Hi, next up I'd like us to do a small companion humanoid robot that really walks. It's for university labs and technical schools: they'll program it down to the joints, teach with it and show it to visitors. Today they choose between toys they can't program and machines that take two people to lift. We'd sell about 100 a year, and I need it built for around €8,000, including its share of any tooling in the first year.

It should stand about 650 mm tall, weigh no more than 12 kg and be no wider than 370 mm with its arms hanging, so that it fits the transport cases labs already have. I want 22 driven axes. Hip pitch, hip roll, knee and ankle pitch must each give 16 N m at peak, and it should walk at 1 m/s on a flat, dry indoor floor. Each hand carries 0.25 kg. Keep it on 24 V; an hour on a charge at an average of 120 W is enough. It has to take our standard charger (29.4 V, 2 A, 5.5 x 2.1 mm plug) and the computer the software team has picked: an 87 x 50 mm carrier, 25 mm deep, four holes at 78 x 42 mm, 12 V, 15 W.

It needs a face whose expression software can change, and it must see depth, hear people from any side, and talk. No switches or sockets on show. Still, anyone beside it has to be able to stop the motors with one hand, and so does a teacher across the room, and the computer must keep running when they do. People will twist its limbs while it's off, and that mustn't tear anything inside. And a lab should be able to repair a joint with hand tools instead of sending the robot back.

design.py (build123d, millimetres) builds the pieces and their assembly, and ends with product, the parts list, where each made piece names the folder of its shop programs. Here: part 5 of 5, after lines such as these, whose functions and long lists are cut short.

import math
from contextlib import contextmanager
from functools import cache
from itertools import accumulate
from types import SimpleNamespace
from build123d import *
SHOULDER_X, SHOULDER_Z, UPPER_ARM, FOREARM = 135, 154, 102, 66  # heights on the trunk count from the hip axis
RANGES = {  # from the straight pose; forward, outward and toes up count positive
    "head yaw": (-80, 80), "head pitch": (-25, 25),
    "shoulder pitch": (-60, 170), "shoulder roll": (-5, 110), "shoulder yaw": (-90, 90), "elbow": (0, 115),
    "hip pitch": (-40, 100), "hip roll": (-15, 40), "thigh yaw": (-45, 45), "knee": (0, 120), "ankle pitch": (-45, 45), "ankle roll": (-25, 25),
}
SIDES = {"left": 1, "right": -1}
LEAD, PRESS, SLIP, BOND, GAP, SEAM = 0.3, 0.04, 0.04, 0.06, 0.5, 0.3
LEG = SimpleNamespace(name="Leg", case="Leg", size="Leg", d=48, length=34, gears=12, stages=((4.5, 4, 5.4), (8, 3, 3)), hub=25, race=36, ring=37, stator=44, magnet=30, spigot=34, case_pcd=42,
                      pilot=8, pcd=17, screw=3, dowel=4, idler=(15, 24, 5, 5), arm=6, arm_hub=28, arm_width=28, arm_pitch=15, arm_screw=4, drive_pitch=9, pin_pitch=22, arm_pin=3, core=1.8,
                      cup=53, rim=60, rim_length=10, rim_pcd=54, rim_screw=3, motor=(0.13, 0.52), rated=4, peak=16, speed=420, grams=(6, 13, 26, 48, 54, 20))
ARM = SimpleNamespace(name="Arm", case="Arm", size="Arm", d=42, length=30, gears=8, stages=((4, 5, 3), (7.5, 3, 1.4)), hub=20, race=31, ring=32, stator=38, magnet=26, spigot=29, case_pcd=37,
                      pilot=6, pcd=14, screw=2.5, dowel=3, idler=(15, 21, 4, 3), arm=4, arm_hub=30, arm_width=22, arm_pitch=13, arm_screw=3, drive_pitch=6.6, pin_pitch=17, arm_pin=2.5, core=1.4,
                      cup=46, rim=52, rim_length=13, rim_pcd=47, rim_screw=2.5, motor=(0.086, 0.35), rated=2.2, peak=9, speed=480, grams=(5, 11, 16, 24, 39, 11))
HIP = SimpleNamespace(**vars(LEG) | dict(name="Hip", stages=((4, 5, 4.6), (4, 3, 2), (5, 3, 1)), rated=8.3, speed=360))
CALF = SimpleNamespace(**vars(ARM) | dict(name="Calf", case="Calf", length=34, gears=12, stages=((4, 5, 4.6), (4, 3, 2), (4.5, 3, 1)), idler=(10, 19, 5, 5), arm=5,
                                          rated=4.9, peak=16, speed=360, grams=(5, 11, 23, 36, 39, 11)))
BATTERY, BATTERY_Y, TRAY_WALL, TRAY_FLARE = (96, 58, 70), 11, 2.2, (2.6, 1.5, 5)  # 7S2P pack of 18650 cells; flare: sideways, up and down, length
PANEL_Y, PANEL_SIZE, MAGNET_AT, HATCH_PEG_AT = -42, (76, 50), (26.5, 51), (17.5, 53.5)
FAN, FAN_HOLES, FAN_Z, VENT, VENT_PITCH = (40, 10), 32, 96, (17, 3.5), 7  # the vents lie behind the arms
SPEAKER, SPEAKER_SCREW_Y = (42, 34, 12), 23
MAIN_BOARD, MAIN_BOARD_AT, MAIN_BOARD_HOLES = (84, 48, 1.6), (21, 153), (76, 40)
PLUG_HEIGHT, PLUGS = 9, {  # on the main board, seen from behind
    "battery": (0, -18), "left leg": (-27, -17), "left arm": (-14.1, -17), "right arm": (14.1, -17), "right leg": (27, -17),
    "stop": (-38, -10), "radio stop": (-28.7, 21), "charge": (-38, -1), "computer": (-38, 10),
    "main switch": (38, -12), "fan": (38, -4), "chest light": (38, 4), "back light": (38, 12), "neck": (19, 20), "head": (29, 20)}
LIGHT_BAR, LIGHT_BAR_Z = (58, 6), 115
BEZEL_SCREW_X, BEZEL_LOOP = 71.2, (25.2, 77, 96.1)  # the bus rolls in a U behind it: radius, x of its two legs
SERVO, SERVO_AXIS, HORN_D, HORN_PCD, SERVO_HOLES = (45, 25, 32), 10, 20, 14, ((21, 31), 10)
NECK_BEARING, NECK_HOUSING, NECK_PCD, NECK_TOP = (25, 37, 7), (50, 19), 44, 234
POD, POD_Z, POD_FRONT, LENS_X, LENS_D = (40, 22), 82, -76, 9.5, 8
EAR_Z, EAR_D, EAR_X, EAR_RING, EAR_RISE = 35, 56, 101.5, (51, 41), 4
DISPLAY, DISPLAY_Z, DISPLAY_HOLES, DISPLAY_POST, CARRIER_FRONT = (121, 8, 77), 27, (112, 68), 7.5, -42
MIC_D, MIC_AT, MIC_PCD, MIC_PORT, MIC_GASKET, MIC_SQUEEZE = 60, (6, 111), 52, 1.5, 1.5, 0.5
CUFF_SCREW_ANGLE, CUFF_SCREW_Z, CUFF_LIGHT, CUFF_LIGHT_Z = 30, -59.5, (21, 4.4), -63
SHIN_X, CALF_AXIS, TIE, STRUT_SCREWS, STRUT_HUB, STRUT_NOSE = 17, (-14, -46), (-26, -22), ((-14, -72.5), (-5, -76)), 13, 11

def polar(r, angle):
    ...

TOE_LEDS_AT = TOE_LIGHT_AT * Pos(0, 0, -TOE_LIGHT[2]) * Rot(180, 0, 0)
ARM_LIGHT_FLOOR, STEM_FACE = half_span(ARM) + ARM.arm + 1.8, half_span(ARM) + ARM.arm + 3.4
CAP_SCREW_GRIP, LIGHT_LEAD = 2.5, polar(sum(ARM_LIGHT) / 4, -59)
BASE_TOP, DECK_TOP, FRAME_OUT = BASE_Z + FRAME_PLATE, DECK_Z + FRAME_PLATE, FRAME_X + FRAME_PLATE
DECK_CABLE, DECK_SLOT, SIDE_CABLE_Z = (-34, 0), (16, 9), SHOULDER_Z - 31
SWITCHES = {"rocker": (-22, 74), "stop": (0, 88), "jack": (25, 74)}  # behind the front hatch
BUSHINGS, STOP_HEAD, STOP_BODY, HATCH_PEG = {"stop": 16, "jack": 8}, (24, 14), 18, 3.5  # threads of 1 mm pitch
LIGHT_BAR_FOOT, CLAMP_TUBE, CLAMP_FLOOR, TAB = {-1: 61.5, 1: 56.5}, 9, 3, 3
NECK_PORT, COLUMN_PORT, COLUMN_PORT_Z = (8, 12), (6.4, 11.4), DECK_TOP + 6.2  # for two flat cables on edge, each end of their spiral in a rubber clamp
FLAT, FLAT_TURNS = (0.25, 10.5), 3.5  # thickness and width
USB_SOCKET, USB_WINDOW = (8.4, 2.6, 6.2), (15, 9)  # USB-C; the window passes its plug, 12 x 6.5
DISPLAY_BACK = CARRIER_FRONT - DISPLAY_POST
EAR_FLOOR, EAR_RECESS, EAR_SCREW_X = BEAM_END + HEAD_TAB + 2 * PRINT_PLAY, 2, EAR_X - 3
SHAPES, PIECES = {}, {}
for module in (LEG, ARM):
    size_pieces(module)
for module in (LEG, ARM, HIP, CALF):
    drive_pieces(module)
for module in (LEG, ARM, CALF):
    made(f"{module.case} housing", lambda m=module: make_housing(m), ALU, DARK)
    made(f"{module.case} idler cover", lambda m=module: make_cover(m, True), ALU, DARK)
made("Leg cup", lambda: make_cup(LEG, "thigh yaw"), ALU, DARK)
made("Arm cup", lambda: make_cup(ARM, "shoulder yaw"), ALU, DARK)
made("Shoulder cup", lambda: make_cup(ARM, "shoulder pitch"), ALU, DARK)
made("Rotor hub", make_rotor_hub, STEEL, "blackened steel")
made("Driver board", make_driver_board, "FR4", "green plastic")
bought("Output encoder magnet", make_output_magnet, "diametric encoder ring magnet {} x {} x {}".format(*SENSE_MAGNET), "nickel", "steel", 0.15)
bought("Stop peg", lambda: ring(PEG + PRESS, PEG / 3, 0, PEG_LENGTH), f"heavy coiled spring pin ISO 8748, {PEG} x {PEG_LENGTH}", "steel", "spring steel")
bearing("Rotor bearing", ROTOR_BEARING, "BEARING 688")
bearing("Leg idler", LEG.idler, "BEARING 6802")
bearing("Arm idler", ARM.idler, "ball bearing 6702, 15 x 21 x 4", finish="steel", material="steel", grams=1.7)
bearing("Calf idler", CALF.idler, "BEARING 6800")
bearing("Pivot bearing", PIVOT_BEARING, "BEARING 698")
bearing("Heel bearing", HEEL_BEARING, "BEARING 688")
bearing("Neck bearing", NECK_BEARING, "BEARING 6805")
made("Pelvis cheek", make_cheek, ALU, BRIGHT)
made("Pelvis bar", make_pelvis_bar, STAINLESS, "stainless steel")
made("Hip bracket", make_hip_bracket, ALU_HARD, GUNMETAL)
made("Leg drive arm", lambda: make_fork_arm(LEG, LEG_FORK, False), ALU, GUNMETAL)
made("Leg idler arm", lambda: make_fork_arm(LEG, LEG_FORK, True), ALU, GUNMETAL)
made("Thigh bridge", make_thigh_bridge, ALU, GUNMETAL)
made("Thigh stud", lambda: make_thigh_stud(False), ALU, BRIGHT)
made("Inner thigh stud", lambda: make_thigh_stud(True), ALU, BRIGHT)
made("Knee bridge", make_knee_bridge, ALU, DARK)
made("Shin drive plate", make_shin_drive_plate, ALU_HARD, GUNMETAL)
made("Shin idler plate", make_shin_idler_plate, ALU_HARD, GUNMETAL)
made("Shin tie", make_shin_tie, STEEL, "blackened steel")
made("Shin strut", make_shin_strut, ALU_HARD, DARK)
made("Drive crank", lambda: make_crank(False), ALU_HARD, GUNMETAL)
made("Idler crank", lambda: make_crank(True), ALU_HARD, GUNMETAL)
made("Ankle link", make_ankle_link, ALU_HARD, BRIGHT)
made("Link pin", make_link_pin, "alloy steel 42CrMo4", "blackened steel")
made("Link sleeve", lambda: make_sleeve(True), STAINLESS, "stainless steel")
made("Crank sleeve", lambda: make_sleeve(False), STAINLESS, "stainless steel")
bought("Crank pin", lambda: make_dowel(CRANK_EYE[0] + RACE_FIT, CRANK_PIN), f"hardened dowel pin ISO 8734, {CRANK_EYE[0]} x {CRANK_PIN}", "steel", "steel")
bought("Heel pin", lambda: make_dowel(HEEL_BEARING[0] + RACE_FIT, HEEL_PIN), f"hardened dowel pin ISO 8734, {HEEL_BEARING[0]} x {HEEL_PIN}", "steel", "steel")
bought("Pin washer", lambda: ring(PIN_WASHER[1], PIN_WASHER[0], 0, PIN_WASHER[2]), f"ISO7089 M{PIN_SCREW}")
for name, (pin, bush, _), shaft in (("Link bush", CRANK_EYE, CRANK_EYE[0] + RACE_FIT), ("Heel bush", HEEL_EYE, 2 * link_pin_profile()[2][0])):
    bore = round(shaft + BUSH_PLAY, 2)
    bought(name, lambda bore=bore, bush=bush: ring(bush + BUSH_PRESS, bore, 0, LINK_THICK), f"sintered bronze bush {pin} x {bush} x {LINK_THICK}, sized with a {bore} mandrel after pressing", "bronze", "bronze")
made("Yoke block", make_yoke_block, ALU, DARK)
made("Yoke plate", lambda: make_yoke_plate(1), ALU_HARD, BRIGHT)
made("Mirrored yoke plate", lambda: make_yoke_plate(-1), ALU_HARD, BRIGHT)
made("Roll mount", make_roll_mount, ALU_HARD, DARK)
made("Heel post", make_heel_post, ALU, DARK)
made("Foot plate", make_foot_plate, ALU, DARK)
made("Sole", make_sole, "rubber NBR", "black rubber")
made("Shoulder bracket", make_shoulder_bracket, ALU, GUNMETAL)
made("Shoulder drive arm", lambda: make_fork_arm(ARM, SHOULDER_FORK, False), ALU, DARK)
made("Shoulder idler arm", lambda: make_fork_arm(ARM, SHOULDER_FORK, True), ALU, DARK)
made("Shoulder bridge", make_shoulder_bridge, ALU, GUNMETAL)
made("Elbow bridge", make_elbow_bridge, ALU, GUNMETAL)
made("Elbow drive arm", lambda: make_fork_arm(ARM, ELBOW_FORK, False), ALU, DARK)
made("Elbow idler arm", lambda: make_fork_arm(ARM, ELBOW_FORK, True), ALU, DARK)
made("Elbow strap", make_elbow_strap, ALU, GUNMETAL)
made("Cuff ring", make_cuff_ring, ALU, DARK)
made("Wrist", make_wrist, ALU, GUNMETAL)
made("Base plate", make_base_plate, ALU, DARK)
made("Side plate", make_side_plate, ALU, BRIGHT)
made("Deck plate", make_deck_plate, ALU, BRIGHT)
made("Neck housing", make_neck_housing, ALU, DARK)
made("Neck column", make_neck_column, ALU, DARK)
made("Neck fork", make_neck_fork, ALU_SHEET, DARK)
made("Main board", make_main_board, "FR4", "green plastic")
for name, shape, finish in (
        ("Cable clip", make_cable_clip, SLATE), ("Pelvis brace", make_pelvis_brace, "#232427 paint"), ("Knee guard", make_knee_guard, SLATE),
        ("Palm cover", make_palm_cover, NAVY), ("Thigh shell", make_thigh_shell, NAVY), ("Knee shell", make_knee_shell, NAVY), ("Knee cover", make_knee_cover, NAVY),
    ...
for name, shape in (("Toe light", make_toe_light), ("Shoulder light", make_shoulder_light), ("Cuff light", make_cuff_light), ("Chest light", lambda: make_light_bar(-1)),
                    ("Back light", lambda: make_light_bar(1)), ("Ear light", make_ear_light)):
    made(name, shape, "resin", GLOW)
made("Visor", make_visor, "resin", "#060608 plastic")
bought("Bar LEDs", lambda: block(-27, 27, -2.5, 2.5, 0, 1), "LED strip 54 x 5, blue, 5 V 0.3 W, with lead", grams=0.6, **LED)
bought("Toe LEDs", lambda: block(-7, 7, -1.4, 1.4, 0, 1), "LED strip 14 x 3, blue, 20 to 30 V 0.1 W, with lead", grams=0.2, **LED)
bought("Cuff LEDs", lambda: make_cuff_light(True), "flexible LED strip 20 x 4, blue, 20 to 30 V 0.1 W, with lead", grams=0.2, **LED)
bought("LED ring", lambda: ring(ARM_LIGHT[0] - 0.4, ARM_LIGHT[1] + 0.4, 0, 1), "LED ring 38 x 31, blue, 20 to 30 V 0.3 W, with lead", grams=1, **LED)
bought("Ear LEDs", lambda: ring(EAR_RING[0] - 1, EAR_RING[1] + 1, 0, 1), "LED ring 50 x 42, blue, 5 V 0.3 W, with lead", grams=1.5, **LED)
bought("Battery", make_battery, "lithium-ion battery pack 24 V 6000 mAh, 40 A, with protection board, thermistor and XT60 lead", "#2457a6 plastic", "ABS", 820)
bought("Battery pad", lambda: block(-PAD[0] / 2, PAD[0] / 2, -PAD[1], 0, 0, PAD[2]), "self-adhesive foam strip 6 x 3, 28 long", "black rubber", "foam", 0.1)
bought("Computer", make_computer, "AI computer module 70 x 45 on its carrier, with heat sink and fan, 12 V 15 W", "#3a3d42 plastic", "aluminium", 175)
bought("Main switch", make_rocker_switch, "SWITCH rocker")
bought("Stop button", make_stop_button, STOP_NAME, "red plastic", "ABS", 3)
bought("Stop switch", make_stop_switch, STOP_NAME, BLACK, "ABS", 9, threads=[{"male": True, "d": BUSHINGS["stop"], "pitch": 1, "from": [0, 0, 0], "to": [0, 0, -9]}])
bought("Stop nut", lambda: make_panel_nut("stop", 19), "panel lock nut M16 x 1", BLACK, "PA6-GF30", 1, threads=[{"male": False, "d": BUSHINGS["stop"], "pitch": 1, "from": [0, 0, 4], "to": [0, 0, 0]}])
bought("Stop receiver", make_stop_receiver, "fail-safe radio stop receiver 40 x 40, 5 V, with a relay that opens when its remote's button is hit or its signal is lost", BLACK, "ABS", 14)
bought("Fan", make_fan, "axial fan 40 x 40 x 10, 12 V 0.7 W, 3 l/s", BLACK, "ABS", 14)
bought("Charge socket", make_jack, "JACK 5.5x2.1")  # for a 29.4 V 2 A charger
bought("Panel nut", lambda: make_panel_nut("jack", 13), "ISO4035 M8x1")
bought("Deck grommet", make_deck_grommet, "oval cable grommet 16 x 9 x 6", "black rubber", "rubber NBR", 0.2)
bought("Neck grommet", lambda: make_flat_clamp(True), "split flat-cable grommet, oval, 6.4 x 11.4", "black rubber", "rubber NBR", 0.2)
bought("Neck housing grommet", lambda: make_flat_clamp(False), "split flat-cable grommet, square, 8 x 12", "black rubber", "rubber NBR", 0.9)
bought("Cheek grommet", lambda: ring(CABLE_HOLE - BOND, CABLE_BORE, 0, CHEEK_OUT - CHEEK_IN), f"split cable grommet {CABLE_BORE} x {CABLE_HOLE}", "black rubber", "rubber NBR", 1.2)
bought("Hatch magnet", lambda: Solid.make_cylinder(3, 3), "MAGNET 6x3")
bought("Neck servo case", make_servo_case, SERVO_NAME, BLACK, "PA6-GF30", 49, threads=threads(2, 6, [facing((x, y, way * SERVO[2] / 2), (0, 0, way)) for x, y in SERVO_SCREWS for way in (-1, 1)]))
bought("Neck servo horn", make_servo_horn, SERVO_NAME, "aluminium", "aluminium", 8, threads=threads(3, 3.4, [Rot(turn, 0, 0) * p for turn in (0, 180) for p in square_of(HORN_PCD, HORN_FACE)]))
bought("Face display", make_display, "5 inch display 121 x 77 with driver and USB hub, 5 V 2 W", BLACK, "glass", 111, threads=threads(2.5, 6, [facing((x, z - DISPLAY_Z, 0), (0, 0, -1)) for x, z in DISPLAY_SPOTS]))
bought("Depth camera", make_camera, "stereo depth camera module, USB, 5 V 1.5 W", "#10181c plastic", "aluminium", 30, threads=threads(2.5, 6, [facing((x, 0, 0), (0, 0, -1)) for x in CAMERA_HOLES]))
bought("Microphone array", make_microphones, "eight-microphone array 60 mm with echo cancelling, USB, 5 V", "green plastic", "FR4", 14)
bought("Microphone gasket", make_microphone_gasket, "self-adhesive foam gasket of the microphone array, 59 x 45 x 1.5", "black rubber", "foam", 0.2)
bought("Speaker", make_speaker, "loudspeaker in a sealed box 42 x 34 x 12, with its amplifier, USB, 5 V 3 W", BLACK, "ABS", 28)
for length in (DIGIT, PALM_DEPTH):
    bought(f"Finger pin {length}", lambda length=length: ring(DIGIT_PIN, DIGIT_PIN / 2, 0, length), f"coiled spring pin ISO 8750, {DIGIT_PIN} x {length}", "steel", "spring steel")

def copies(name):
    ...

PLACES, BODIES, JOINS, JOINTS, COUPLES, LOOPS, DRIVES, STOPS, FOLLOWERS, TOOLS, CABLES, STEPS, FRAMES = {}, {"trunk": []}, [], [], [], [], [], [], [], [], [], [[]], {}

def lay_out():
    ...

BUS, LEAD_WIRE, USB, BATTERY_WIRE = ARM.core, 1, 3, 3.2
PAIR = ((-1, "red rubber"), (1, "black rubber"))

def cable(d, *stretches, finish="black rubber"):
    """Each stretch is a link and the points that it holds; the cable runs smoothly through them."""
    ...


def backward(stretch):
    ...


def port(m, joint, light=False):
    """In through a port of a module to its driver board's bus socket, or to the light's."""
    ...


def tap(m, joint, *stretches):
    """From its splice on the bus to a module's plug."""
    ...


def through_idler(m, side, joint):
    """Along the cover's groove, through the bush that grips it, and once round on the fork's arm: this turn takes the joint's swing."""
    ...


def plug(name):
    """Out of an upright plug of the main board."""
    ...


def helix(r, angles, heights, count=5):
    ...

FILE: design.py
def wire_leg(side, s):
    link = lambda body: FRAMES[f"{side} {body}"]
    mirrored = lambda frame, *points: (frame, *[(s * x, y, z) for x, y, z in points])
    trunk, module, hip, thigh, shin = FRAMES["trunk"], lambda joint: f"{side} {joint}", link("hip"), link("thigh"), link("shin")
    splices = (20, 3, 35.5), (-8, 13.8, 25.6), (0, 28, -41), (-14.5, -1.5, -26), (-10, -10, -23.8)
    cable(LEG.core, plug(f"{side} leg"),
          mirrored(trunk, (38, 41, 135), (49, 32, 133), (52.7, 16, 126), (52.7, 9, 108), (52.7, 1, 70), (52.7, 0, 53), (51.5, 0, 43), (45, 1, 37), (30, 1.2, 36.5), splices[0], (15, 10, 31), (17, 20, 25), (24, 24.5, 21.5), (31, 25, 21),
                   (41, 25, 21), (46, 30, 23), (46.5, 41, 20)),  # a free loop behind the cheek, where the thigh never comes, takes the hip's pitch
          mirrored(hip, (-24.8, 42, 1), (-25.2, 28, -3), (-25.6, 17, 0), *[(x, 13.6, z) for x, z in (polar(25.6, angle) for angle in (162, 144, 126))], splices[1], (-2.5, 15.8, 26)),
          *through_idler(LEG, side, "hip roll"),
          (thigh, (0, 28, -28), splices[2], (0, 28.2, -50), (0.5, 28.4, -56), *helix(28.6, (76, 32), (-61.5, -62.5), 3), (*polar(29, 20), -68.5)),  # a loop rolls inside the cuff
          (link("knee fork"), *helix(29.5, (32, 140), (50.5, 48), 5), (*polar(30.3, 166), 45), (-30.3, 0.8, 38), (-29.4, 0, 30)),
          *map(backward, through_idler(LEG, side, "knee")[::-1]),
          (shin, splices[3], (-12, -5, -25.2), splices[4], *[(x, CALF_AXIS[0] + y, CALF_AXIS[1] + z) for x, (y, z) in zip((-10, -12, -15, -15.5, -15.5, -15), (polar(22.15, angle) for angle in range(98, 240, 26)))], (-14.5, -22, -67.5), (-7, -20, -75)),
          (link("foot"), (-6, -28.5, 58), (-13.5, -30, 53.5), (-19, -29, 49.5), (-25, -30, 38), (-27.5, -34, 27), (-29, -42, 24),  # in front of the strut into the shoe, where a loop gives the slack
           (-28, -56, 23.5), (-26, -66, 24.5), (-25, -70, 29), (-25.5, -66, 33.5), (-27.5, -56, 33), (-26.5, -50.5, 31.5)), port(LEG, module("ankle roll")))
    tap(LEG, module("hip pitch"), mirrored(trunk, splices[0], (12, 1, 34), (8, 0, 28.5)))
    tap(LEG, module("hip roll"), mirrored(hip, splices[1], (-3, 14.4, 26.6)))
    tap(LEG, module("thigh yaw"), (thigh, splices[2], (0, 27.8, -46), (0, 26.2, -50)))
    tap(LEG, module("knee"), (shin, splices[3], (-14.6, -0.2, -24.8)))
    tap(CALF, module("ankle pitch"), (shin, splices[4], (-13.2, -11.4, -23.9)))
    cable(LEAD_WIRE, (link("foot"), tuple((TOE_LEDS_AT * Pos(0, 0, 1)).position), (2, -87, 28), (10, -76, 31), (24, -58, 31), (26, -51, 31)), port(LEG, module("ankle roll"), True))


def wire_arm(side, s):
    link = lambda body: FRAMES[f"{side} {body}"]
    mirrored = lambda frame, *points: (frame, *[(s * x, y, z) for x, y, z in points])
    trunk, module, fork, upper = FRAMES["trunk"], lambda joint: f"{side} {joint}", link("shoulder fork"), link("upper arm")
    # The U behind the bezel rolls half as far as the arm turns: from 123 to 242 degrees round, stop to stop, with 9 and 8 degrees of leg to spare.
    (r, near, far), bend = BEZEL_LOOP, 155
    half = (far - near) / 2
    fixed = [(near, angle) for angle in (114, 134, bend)] + [(near + half - a, bend + math.degrees(b / r)) for a, b in (polar(half, angle) for angle in (45, 90))]
    moving = [(near + half - a, bend + math.degrees(b / r)) for a, b in [polar(half, 135)]] + [(far, angle) for angle in (bend, 131, 107, 83, 60)]
    splices = (58, 0, 123), (-32, 12.8, 0), (-25.2, 1, -58), (25.6, 0, -63)
    cable(ARM.core, plug(f"{side} arm"),
          mirrored(trunk, (26, 44, 138), (42, 40, 138), (48, 24, 137), (51, 8, 133), (53.4, 1, 127), splices[0], (62, 0, 124.6), (66, -0.5, 128.8), (71, -2, 129.2), (75.3, -5.5, 129.4),
                   *[(x, y, SHOULDER_Z + z) for x, angle in fixed for y, z in [polar(r, -angle)]]),
          mirrored(link("shoulder"), *[(x - SHOULDER_X, *polar(r, -angle)) for x, angle in moving], (far - SHOULDER_X, *polar(22.6, -32)), (-38.8, 19.3, -4), (-38, 15, -0.5), splices[1], (-25, 14, 0)),
          *through_idler(ARM, side, "shoulder roll"),
          (fork, (0, 23.8, -33), (1, 25, -38), *helix(25.2, (76, 28), (-41.5, -42), 3), (*polar(25.2, 17), -47)),  # a loop rolls inside the cuff
          (upper, *helix(25.2, (28, 162), (-52, -52)), splices[2], (-25, 0, -65), (-24.2, 0, -72)),
          *map(backward, through_idler(ARM, side, "elbow")[::-1]),
          (link("forearm"), (-13.6, 2.5, -23.5), (-11.5, 1.5, -28), (-10.5, -1.5, -26), (-12.2, -0.5, -22.5)), port(ARM, module("elbow")))
    tap(ARM, module("shoulder pitch"), mirrored(trunk, splices[0], (62.8, 0, 125.5)))
    tap(ARM, module("shoulder roll"), mirrored(link("shoulder"), splices[1], (-26, 12.4, 0)))
    tap(ARM, module("shoulder yaw"), (upper, splices[2], (-24.6, 0, -63), (-22.6, 0, -66.6)))
    x, z = LIGHT_LEAD  # the ring and both cuff strips hang on one branched lead, with one plug
    cable(LEAD_WIRE, (fork, (x, -ARM_LIGHT_FLOOR, z), (x, -23.3, z - 2), (x, -23.2, -25), (10.4, -23.2, -31), (10.2, -23, -38), *helix(25.2, (-76, -124), (-42, -43), 3), (*polar(25.2, -134), -47.5)),
          (upper, *helix(25.2, (-124, -50), (-52, -52), 4), (*polar(26.6, -40), -55), (*polar(26.75, -30), -60), splices[3], (23, 1.5, -66.6)), port(ARM, module("shoulder yaw"), True))
    for way in (-1, 1):
        cable(LEAD_WIRE, (upper, *helix(26.75, (way * 68, way * 24), (CUFF_LIGHT_Z - 1.5, CUFF_LIGHT_Z - 2), 4), splices[3]))


def wire_trunk():
    trunk, neck, head = FRAMES["trunk"], FRAMES["neck"], FRAMES["head"]
    for way, finish in PAIR:
        x, z = way * 3.6, MAIN_BOARD_AT[1] + PLUGS["battery"][1]
        cable(BATTERY_WIRE, (trunk, (x, BATTERY_Y + BATTERY[1] / 2, z - 16), (x, 45, z - 15), (x, 51, z - 8), (x, 45, z - 1), (x, MAIN_BOARD_AT[0] + MAIN_BOARD[2] + 2 * PLUG_HEIGHT - 1, z)), finish=finish)
    for name, lane, part, depth in (("main switch", 0, "rocker", 17.1), ("stop", 0, "stop", STOP_BODY), ("charge", 1, "jack", 13)):
        end = (SWITCHES[part][0], PANEL_Y + depth, SWITCHES[part][1])
        s, z = -math.copysign(1, PLUGS[name][0]), 142 + 3 * lane
        run = [*plug(name)[1:], (s * 43, 38, (z + MAIN_BOARD_AT[1] + PLUGS[name][1]) / 2 - 2), (s * 45.5, 28, z), (s * 45.5, 0, z), (s * (46 + 2 * lane), -20, z - 8), (s * (46 + 2 * lane), -27, 118), (s * 39, -27 - 2 * lane, 109)]
        drop = [(end[0] + s * 6, -26 - 2 * lane, 96), (end[0], end[1] + 3, end[2] + 8), (end[0], end[1] + 3, end[2] + 2), end]
        for way, finish in PAIR:
            cable(LEAD_WIRE, (trunk, *[(x - s * way * 0.2, y, z + way * 0.6) for x, y, z in run], *[(x - s * way * 1.3, y, z) for x, y, z in drop]), finish=finish)
    for way, finish in PAIR:
        run = [*plug("fan")[1:], (-45, 38, 145), (-56, 33, 136), (-65, 26, 122)]
        cable(LEAD_WIRE, (trunk, *[(x - way * 0.8, y, z + way * 0.8) for x, y, z in run], (-66 - way * 1.3, FAN[0] / 2, FAN_Z + 10)), finish=finish)
    cable(BUS, plug("radio stop"), (trunk, (36, 43, 168), (40, 44, 148), (53, 35, 135), (64, 26, 118), (66, FAN[0] / 2 - 2, FAN_Z + 4)))
    cable(USB, (trunk, (35, -29, 126), (44, -29, 127), (51.8, -23, 124), (52.9, -12, 112), (52.9, -5, 80), (52.9, -3.5, 54), (51.5, -3, 44), (44, -1.7, 38), (30, -1.6, 37.8), (25, -2, 39.5), (SPEAKER[0] / 2, -2, 43)))
    cable(LEAD_WIRE, plug("chest light"), (trunk, (-41, 38, 150), (-44, 26, 146), (-45.5, 0, 146), (-47, -24, 138), (-46, -48, 122), (-36, -57, LIGHT_BAR_Z), (-27, 0.5 - LIGHT_BAR_FOOT[-1], LIGHT_BAR_Z)))
    cable(LEAD_WIRE, plug("back light"), (trunk, (-34, 46, 162), (-20, 50, 148), (-33, 50, 130), (-35, 52, 119), (-27, LIGHT_BAR_FOOT[1] - 0.5, LIGHT_BAR_Z)))
    cable(USB, plug("computer"), (trunk, (43, 37, 165), (46.5, 26, 163), (46.5, 0, 163), (47, -20, 162), (45, -29, 160), (35, -29, 152)))
    cable(BUS, plug("neck"), (trunk, (-25, 41, 174), (-42, 37, 175), (-47.5, 22, 174), (-48, 12, 170), (-42, 9, 164.5), (-30, 9, 163), (-18, 2, 160), (-SERVO_AXIS, 0, 160)))
    # Two flat cables reach the head: the USB-C one with detachable plugs, and a 7-way one for the servo and 5 V. Clamped in both ports, they lie on edge in a clock spring round the column,
    # which takes 230 degrees between tight and loose. A fold at each end turns them upright, and a bow behind the pitch servo takes the nod.
    def up_the_neck(k):
        off, z, count, (inner, outer) = k * FLAT[0] / 2, COLUMN_PORT_Z, round(FLAT_TURNS * 8), (NECK_BEARING[0] / 2 + 0.8, NECK_BEARING[1] / 2 - 2.3)
        spiral = [(*polar(outer + (inner - outer) * i / count - off, 180 - 45 * i), z) for i in range(1, count)]
        return ((trunk, (DECK_CABLE[0], off, 170), (DECK_CABLE[0], off, DECK_TOP), (-31, off, z - 0.5), (-25, off, z), (-17.6, off, z), (-16.2, 1.5, z), *spiral[:count // 2]),
                (neck, *spiral[count // 2:], (13.2, 1.5, z), (12.3, -off, z), (9, -off, z), (2, -off, z + 2), (0, -off, 200), (0, -off, 234), (0, 5 - off, 241), (0, 20, 241 + off)),
                (head, (0, 30 + off, -6), (k * 6, 26, 8)))
    junction = (DECK_CABLE[0], 3, 160)  # the plug of the 7-way cable
    cable(BUS, (trunk, (-SERVO_AXIS, 6, 152), (-18, 6, 151), (-29, 5, 152), junction))
    cable(BUS, plug("head"), (trunk, (-30, 38, 172), (-44, 32, 172), (-45, 16, 168), (-42, 9, 156), (-37, 5, 153), junction))
    cable(FLAT[0], (trunk, junction), *up_the_neck(1), (head, (2, 18, 18), (0, SERVO[1] / 2, 20)))
    cable(BUS, (head, (6, 26, 8), (20, 20, 12), (26, 4, 14), (26, -24, 16), (24, DISPLAY_BACK, 16)))
    cable(FLAT[0], (trunk, (-35, -29, 152), (-44, -29.5, 156), (-46, -20, 158), (-42, -8, 156), (-36, -2, 160)), *up_the_neck(-1), (head, (-20, 18, 12), (-23, 4, 14), (-22, -24, 20), (-14, DISPLAY_BACK, 20)))
    cable(USB, (head, (0, DISPLAY_BACK, 55), (0, -24, 55), (0, -12, 59), (0, -8, 69), (0, -12, POD_Z - 3), (0, -22, POD_Z), (0, CARRIER_FRONT - USB_SOCKET[2], POD_Z)))
    cable(USB, (head, (-10, DISPLAY_BACK, 55), (-12, -30, 58), (-16, -18, 80), (-16, -6, MIC_AT[1] - 1.6)))
    for s in SIDES.values():
        y = sum(EAR_RING) / 4
        cable(LEAD_WIRE, (head, (s * 30, DISPLAY_BACK, 55), (s * 34, -30, 54), (s * 55, -8, 54), (s * 78, 15, 43), (s * 92, y, EAR_Z + GAP), (s * (EAR_X - EAR_RECESS), y, EAR_Z)))


def part_at_splices():
    """Where a branch leaves a cable, the run before it and the run after it both end in the splice."""
    ends = [run["through"][k][:2] for run in CABLES for k in (0, -1)]
    for run in CABLES:
        points = run["through"]
        if k := next((k for k in range(1, len(points) - 1) if points[k][:2] in ends), 0):
            CABLES.append({**run, "through": points[k:]})
            run["through"] = points[:k + 1]


def wire_up():
    wire_trunk()
    for side, s in SIDES.items():
        wire_leg(side, s)
        wire_arm(side, s)
    part_at_splices()


def pose(seconds, **moves):
    given = {joint: moves.get(joint.replace(" ", "_"), 0 if "head" in joint else (0, 0)) for joint in RANGES}
    return {"move": {name: angle for joint, v in given.items() for name, angle in ([(joint, v)] if "head" in joint else zip((f"{side} {joint}" for side in SIDES), v))}, "seconds": seconds}


SHOW = [
    pose(0.8, hip_pitch=(60, 0), knee=(75, 0), ankle_pitch=(18, 0), shoulder_pitch=(-25, 45), shoulder_roll=(12, 12), elbow=(20, 60), head_pitch=10),
    pose(0.9, hip_pitch=(0, 60), knee=(0, 75), ankle_pitch=(0, 18), shoulder_pitch=(45, -25), shoulder_roll=(12, 12), elbow=(60, 20), head_pitch=10),
    pose(0.9, shoulder_pitch=(60, 0), shoulder_roll=(12, 90), shoulder_yaw=(20, 85), elbow=(30, 80), head_yaw=-35, head_pitch=-15),
    pose(0.4, shoulder_pitch=(60, 0), shoulder_roll=(12, 90), shoulder_yaw=(20, 85), elbow=(30, 35), head_yaw=-35, head_pitch=-15),
    pose(0.4, shoulder_pitch=(60, 0), shoulder_roll=(12, 90), shoulder_yaw=(20, 85), elbow=(30, 80), head_yaw=-20, head_pitch=-10),
    pose(0.9, hip_pitch=(30, 0), hip_roll=(25, 0), thigh_yaw=(30, 0), knee=(50, 0), ankle_pitch=(12, 0), ankle_roll=(-15, 0), shoulder_roll=(75, 50), shoulder_yaw=(60, 0), elbow=(60, 30), head_yaw=45),
    pose(1, hip_pitch=(0, 30), hip_roll=(0, 25), thigh_yaw=(0, 30), knee=(0, 50), ankle_pitch=(0, 12), ankle_roll=(0, -15), shoulder_roll=(50, 75), shoulder_yaw=(0, 60), elbow=(30, 60), head_yaw=-45),
    pose(0.8),
]


if __name__ == "__main__":
    lay_out()
    wire_up()
    assembly = Compound(children=[
        *copies("Pelvis cheek"),  # Pelvis cheek
        *copies("Cheek grommet"),  # Cheek grommet
        *copies("Leg housing"),  # Leg housing
        *copies("Leg output bearing outer ring"),  # Leg output bearing outer ring
        *copies("Leg output bearing inner ring"),  # Leg output bearing inner ring
        *copies("Leg flange"),  # Leg flange
        *copies("Leg clamp ring"),  # Leg clamp ring
        *copies("Set screw M3x6"),  # Set screw M3x6
        *copies("Leg ring gear"),  # Leg ring gear
        *copies("Leg planet carrier"),  # Leg planet carrier
        *copies("Leg sun shaft"),  # Leg sun shaft
        *copies("Leg mid plate"),  # Leg mid plate
        *copies("Rotor bearing outer ring"),  # Rotor bearing outer ring
        *copies("Rotor bearing inner ring"),  # Rotor bearing inner ring
        *copies("Rotor hub"),  # Rotor hub
        *copies("Leg rotor"),  # Leg rotor
        *copies("Output encoder magnet"),  # Output encoder magnet
        *copies("Set screw M2x3"),  # Set screw M2x3
        *copies("Leg stator"),  # Leg stator
        *copies("Driver board"),  # Driver board
        *copies("Pan screw M2x3"),  # Pan screw M2x3
        *copies("Leg cover"),  # Leg cover
        *copies("Countersunk screw M2.5x8"),  # Countersunk screw M2.5x8
        *copies("Pelvis bar"),  # Pelvis bar
        *copies("Cable clip"),  # Cable clip
        *copies("Pelvis brace"),  # Pelvis brace
        *copies("Button screw M2.5x8"),  # Button screw M2.5x8
        *copies("Base plate"),  # Base plate
        *copies("Speaker"),  # Speaker
        *copies("Button screw M3x6"),  # Button screw M3x6
        *copies("Countersunk screw M4x14"),  # Countersunk screw M4x14
        *copies("Battery tray"),  # Battery tray
        *copies("Main switch"),  # Main switch
        *copies("Stop switch"),  # Stop switch
        *copies("Stop button"),  # Stop button
        *copies("Stop nut"),  # Stop nut
        *copies("Charge socket"),  # Charge socket
        *copies("Panel nut"),  # Panel nut
        *copies("Hatch magnet"),  # Hatch magnet
        *copies("Computer"),  # Computer
        *copies("Tapping screw 2.2x6.5"),  # Tapping screw 2.2x6.5
        *copies("Main board"),  # Main board
        *copies("Tapping screw 2.9x13"),  # Tapping screw 2.9x13
        *copies("Button screw M3x10"),  # Button screw M3x10
        *copies("Shoulder cup"),  # Shoulder cup
        *copies("Arm housing"),  # Arm housing
        *copies("Arm output bearing outer ring"),  # Arm output bearing outer ring
        *copies("Arm output bearing inner ring"),  # Arm output bearing inner ring
        *copies("Arm flange"),  # Arm flange
        *copies("Arm clamp ring"),  # Arm clamp ring
        *copies("Arm ring gear"),  # Arm ring gear
        *copies("Arm planet carrier"),  # Arm planet carrier
        *copies("Arm sun shaft"),  # Arm sun shaft
        *copies("Arm mid plate"),  # Arm mid plate
        *copies("Arm rotor"),  # Arm rotor
        *copies("Arm stator"),  # Arm stator
        *copies("Arm cover"),  # Arm cover
        *copies("Side plate"),  # Side plate
        *copies("Cap screw M2.5x10"),  # Cap screw M2.5x10
        *copies("Stop receiver"),  # Stop receiver
        *copies("Button screw M3x8"),  # Button screw M3x8
        *copies("Fan"),  # Fan
        *copies("Button screw M3x16"),  # Button screw M3x16
        *copies("Deck plate"),  # Deck plate
        *copies("Deck grommet"),  # Deck grommet
        *copies("Neck servo case"),  # Neck servo case
        *copies("Neck servo horn"),  # Neck servo horn
        *copies("Countersunk screw M2x10"),  # Countersunk screw M2x10
        *copies("Neck housing"),  # Neck housing
        *copies("Neck housing grommet"),  # Neck housing grommet
        *copies("Cap screw M3x12"),  # Cap screw M3x12
        *copies("Stop peg"),  # Stop peg
        *copies("Neck collar"),  # Neck collar
        *copies("Neck column"),  # Neck column
        *copies("Neck bearing outer ring"),  # Neck bearing outer ring
        *copies("Neck bearing inner ring"),  # Neck bearing inner ring
        *copies("Neck grommet"),  # Neck grommet
        *copies("Neck sleeve"),  # Neck sleeve
        *copies("Button screw M3x12"),  # Button screw M3x12
        *copies("Shoulder bezel"),  # Shoulder bezel
        *copies("Neck fork"),  # Neck fork
        *copies("Head carrier"),  # Head carrier
        *copies("Cap screw M2x8"),  # Cap screw M2x8
        *copies("Face display"),  # Face display
        *copies("Cap screw M2.5x16"),  # Cap screw M2.5x16
        *copies("Cap screw M2.5x8"),  # Cap screw M2.5x8
        *copies("Depth camera"),  # Depth camera
        *copies("Head rear shell"),  # Head rear shell
        *copies("Microphone gasket"),  # Microphone gasket
        *copies("Microphone array"),  # Microphone array
        *copies("Ear LEDs"),  # Ear LEDs
        *copies("Ear light"),  # Ear light
        *copies("Head front shell"),  # Head front shell
        *copies("Visor"),  # Visor
        *copies("Camera pod"),  # Camera pod
        *copies("Face bezel"),  # Face bezel
        *copies("Tapping screw 2.9x9.5"),  # Tapping screw 2.9x9.5
        *copies("Tapping screw 2.9x16"),  # Tapping screw 2.9x16
        *copies("Ear cap"),  # Ear cap
        *copies("Hip bracket"),  # Hip bracket
        *copies("Hip ring gear"),  # Hip ring gear
        *copies("Hip planet carrier"),  # Hip planet carrier
        *copies("Hip sun shaft"),  # Hip sun shaft
        *copies("Hip rotor"),  # Hip rotor
        *copies("Hip stator"),  # Hip stator
        *copies("Leg idler cover"),  # Leg idler cover
        *copies("Leg idler grommet"),  # Leg idler grommet
        *copies("Leg drive arm"),  # Leg drive arm
        *copies("Countersunk screw M3x12"),  # Countersunk screw M3x12
        *copies("Leg cup"),  # Leg cup
        *copies("Thigh bridge"),  # Thigh bridge
        *copies("Cap screw M3x8"),  # Cap screw M3x8
        *copies("Thigh stud"),  # Thigh stud
        *copies("Cap screw M4x10"),  # Cap screw M4x10
        *copies("Inner thigh stud"),  # Inner thigh stud
        *copies("Countersunk screw M4x8"),  # Countersunk screw M4x8
        *copies("Leg idler arm"),  # Leg idler arm
        *copies("Leg idler outer ring"),  # Leg idler outer ring
        *copies("Leg idler inner ring"),  # Leg idler inner ring
        *copies("Button screw M4x10"),  # Button screw M4x10
        *copies("Countersunk screw M4x12"),  # Countersunk screw M4x12
        *copies("Leg fork pin"),  # Leg fork pin
        *copies("Knee bridge"),  # Knee bridge
        *copies("Countersunk screw M3x20"),  # Countersunk screw M3x20
        *copies("Shin drive plate"),  # Shin drive plate
        *copies("Knee cover"),  # Knee cover
        *copies("Knee guard"),  # Knee guard
        *copies("Calf housing"),  # Calf housing
        *copies("Calf ring gear"),  # Calf ring gear
        *copies("Calf planet carrier"),  # Calf planet carrier
        *copies("Calf sun shaft"),  # Calf sun shaft
        *copies("Calf rotor"),  # Calf rotor
        *copies("Calf stator"),  # Calf stator
        *copies("Calf idler cover"),  # Calf idler cover
        *copies("Shin strut"),  # Shin strut
        *copies("Shin tie"),  # Shin tie
        *copies("Cap screw M3x10"),  # Cap screw M3x10
        *copies("Countersunk screw M3x10"),  # Countersunk screw M3x10
        *copies("Drive crank"),  # Drive crank
        *copies("Crank pin"),  # Crank pin
        *copies("Countersunk screw M2.5x12"),  # Countersunk screw M2.5x12
        *copies("Ankle link"),  # Ankle link
        *copies("Link bush"),  # Link bush
        *copies("Heel bush"),  # Heel bush
        *copies("Crank sleeve"),  # Crank sleeve
        *copies("Shin idler plate"),  # Shin idler plate
        *copies("Idler crank"),  # Idler crank
        *copies("Calf idler outer ring"),  # Calf idler outer ring
        *copies("Calf idler inner ring"),  # Calf idler inner ring
        *copies("Foot plate"),  # Foot plate
        *copies("Roll mount"),  # Roll mount
        *copies("Yoke block"),  # Yoke block
        *copies("Heel pin"),  # Heel pin
        *copies("Cap screw M3x16"),  # Cap screw M3x16
        *copies("Heel post"),  # Heel post
        *copies("Heel bearing outer ring"),  # Heel bearing outer ring
        *copies("Heel bearing inner ring"),  # Heel bearing inner ring
        *copies("Countersunk screw M4x10"),  # Countersunk screw M4x10
        *copies("Sole"),  # Sole
        *copies("Shoe"),  # Shoe
        *copies("Toe cap"),  # Toe cap
        *copies("Toe light"),  # Toe light
        *copies("Toe LEDs"),  # Toe LEDs
        *copies("Pan screw M2x6"),  # Pan screw M2x6
        *copies("Mirrored yoke plate"),  # Mirrored yoke plate
        *copies("Pivot bearing outer ring"),  # Pivot bearing outer ring
        *copies("Pivot bearing inner ring"),  # Pivot bearing inner ring
        *copies("Yoke plate"),  # Yoke plate
        *copies("Link sleeve"),  # Link sleeve
        *copies("Link pin"),  # Link pin
        *copies("Pin washer"),  # Pin washer
        *copies("Cap screw M5x10"),  # Cap screw M5x10
        *copies("Knee shell"),  # Knee shell
        *copies("Button screw M2.5x6"),  # Button screw M2.5x6
        *copies("Thigh shell"),  # Thigh shell
        *copies("Shoulder bracket"),  # Shoulder bracket
        *copies("Cap screw M2.5x20"),  # Cap screw M2.5x20
        *copies("Shoulder band"),  # Shoulder band
        *copies("Arm idler cover"),  # Arm idler cover
        *copies("Arm idler grommet"),  # Arm idler grommet
        *copies("Shoulder drive arm"),  # Shoulder drive arm
        *copies("Countersunk screw M2.5x10"),  # Countersunk screw M2.5x10
        *copies("Arm cup"),  # Arm cup
        *copies("Shoulder bridge"),  # Shoulder bridge
        *copies("Elbow bridge"),  # Elbow bridge
        *copies("Shoulder idler arm"),  # Shoulder idler arm
        *copies("Arm idler outer ring"),  # Arm idler outer ring
        *copies("Arm idler inner ring"),  # Arm idler inner ring
        *copies("Arm fork pin"),  # Arm fork pin
        *copies("Cuff ring"),  # Cuff ring
        *copies("Forearm"),  # Forearm
        *copies("Elbow strap"),  # Elbow strap
        *copies("Wrist"),  # Wrist
        *copies("Button screw M2.5x10"),  # Button screw M2.5x10
        *copies("Palm"),  # Palm
        *copies("Palm cover"),  # Palm cover
        *copies("Tapping screw 2.2x4.5"),  # Tapping screw 2.2x4.5
        *copies("Finger segment"),  # Finger segment
        *copies("Finger pin 10"),  # Finger pin 10
        *copies("Finger tip"),  # Finger tip
        *copies("Finger pin 32"),  # Finger pin 32
        *copies("Elbow drive arm"),  # Elbow drive arm
        *copies("Elbow idler arm"),  # Elbow idler arm
        *copies("Elbow cap"),  # Elbow cap
        *copies("Arm cuff"),  # Arm cuff
        *copies("Cuff light"),  # Cuff light
        *copies("Cuff LEDs"),  # Cuff LEDs
        *copies("Countersunk screw M2x3"),  # Countersunk screw M2x3
        *copies("Shoulder rear cap"),  # Shoulder rear cap
        *copies("Shoulder front cap"),  # Shoulder front cap
        *copies("Countersunk screw M2x6"),  # Countersunk screw M2x6
        *copies("LED ring"),  # LED ring
        *copies("Shoulder light"),  # Shoulder light
        *copies("Chest shell"),  # Chest shell
        *copies("Chest light"),  # Chest light
        *copies("Bar LEDs"),  # Bar LEDs
        *copies("Back shell"),  # Back shell
        *copies("Battery"),  # Battery
        *copies("Back panel"),  # Back panel
        *copies("Back light"),  # Back light
        *copies("Battery pad"),  # Battery pad
        *copies("Button screw M3x20"),  # Button screw M3x20
        *copies("Front hatch"),  # Front hatch
    ])

    product = {
        "name": "RIO companion humanoid robot",
        "yearly": 100,
        "pieces": PIECES,
        "bodies": BODIES,
        "joins": JOINS,
        "joints": JOINTS,
        "stops": STOPS,
        "followers": FOLLOWERS,
        "loops": LOOPS,
        "couples": COUPLES,
        "drives": DRIVES,
        "tools": TOOLS,
        "balances": True,

        # 24 V main rail, 3 A: battery, 6 Ah, 21 to 29.4 V, by its XT60 lead and a 30 A fuse to the main board; the rocker works the gate of its MOSFET. The charge socket joins ahead of it, through a diode.
        # 24 V drive rail, 27 A with every drive at its rating, 42 A in a push-off with both legs: from the fuse through three MOSFETs, which the controller closes once a 10 ohm resistor has charged the rail. Their gates are pulled only through the stop button
        #   and the radio stop's relay, both normally closed; either turns them off in 50 microseconds. The controller reads loop and rail, and closes them again only on command.
        #   A chopper with 10 ohm holds the rail under 31 V when the joints brake and the pack takes no charge.
        #   One bus a limb, with its CAN pair, runs past each leg's hip pitch, hip roll, thigh yaw, knee, ankle pitch, ankle roll, and each arm's shoulder pitch, roll, yaw, elbow.
        #   A leg takes 9.8 A with all six at their rating, and 21 A for 0.3 s in a push-off: 1 mm2, doubled plug pins, and a 15 A blade fuse, which bears that for 0.75 s at least.
        #   An arm takes 3.6 A, and 3.7 A for each drive at its peak: 0.5 mm2 and a 7.5 A blade fuse. All five fuses stand in holders behind the back panel.
        #   No bus current passes a driver board: its tap and 6.5 A plug carry its own 5.7 A at most. It (8 A peak a phase) plugs onto its stator's pins, and reads the winding's thermistor,
        #   the rotor by three Hall sensors, and the output's magnet; there are no brakes. A solder jumper puts in its 120 ohm, at the ankle rolls and the elbows.
        #   When its supply falls under 12 V, it turns its bridge off and shorts the three phases to ground through MOSFETs of their own, whose gates a 10 uF capacitor holds up for 25 s.
        #   Each has a two-pin light socket behind a 0.1 A resetting fuse: the ankle roll's feeds the toe, and the shoulder yaw's the ring and both cuff strips, 0.5 W.
        # 12 V, 3 A: converter on the main rail, for the computer, by the lead that also holds their serial link, and for the fan: 2 l/s carry off the trunk's 25 W with a rise of 10 K. The speaker hangs on the computer's USB.
        # 12 V servo rail, 3 A: converter on the drive rail, so that the stop cuts it; one lead with the servo bus to the yaw servo, and on through the neck to the pitch servo.
        # 5 V, 3 A: converter on the main rail, for both light bars and the radio stop, and through the neck for the display, whose hub feeds camera, ear lights and the microphone array; data by the flat USB-C cable.
        # 3.3 V: regulator on 5 V, for the controller, the inertial sensor and the CAN transceivers on the main board.
        "cables": CABLES,
        "order": STEPS[0],
        "show": [{"light": True, "seconds": 0.2}, *SHOW],
        "carries": [{"on": [tool["on"]], "newtons": 2.5} for tool in TOOLS],
        "spec": {"grams": 10900, "size": [335, None, 650], "volts": 24, "watts": 120, "run_hours": 1,
                 "loads": [{"joint": f"left {joint}", "newton_metres": m.peak} for joint, m in (("hip pitch", LEG), ("hip roll", HIP), ("knee", LEG), ("ankle pitch", CALF))]},
    }
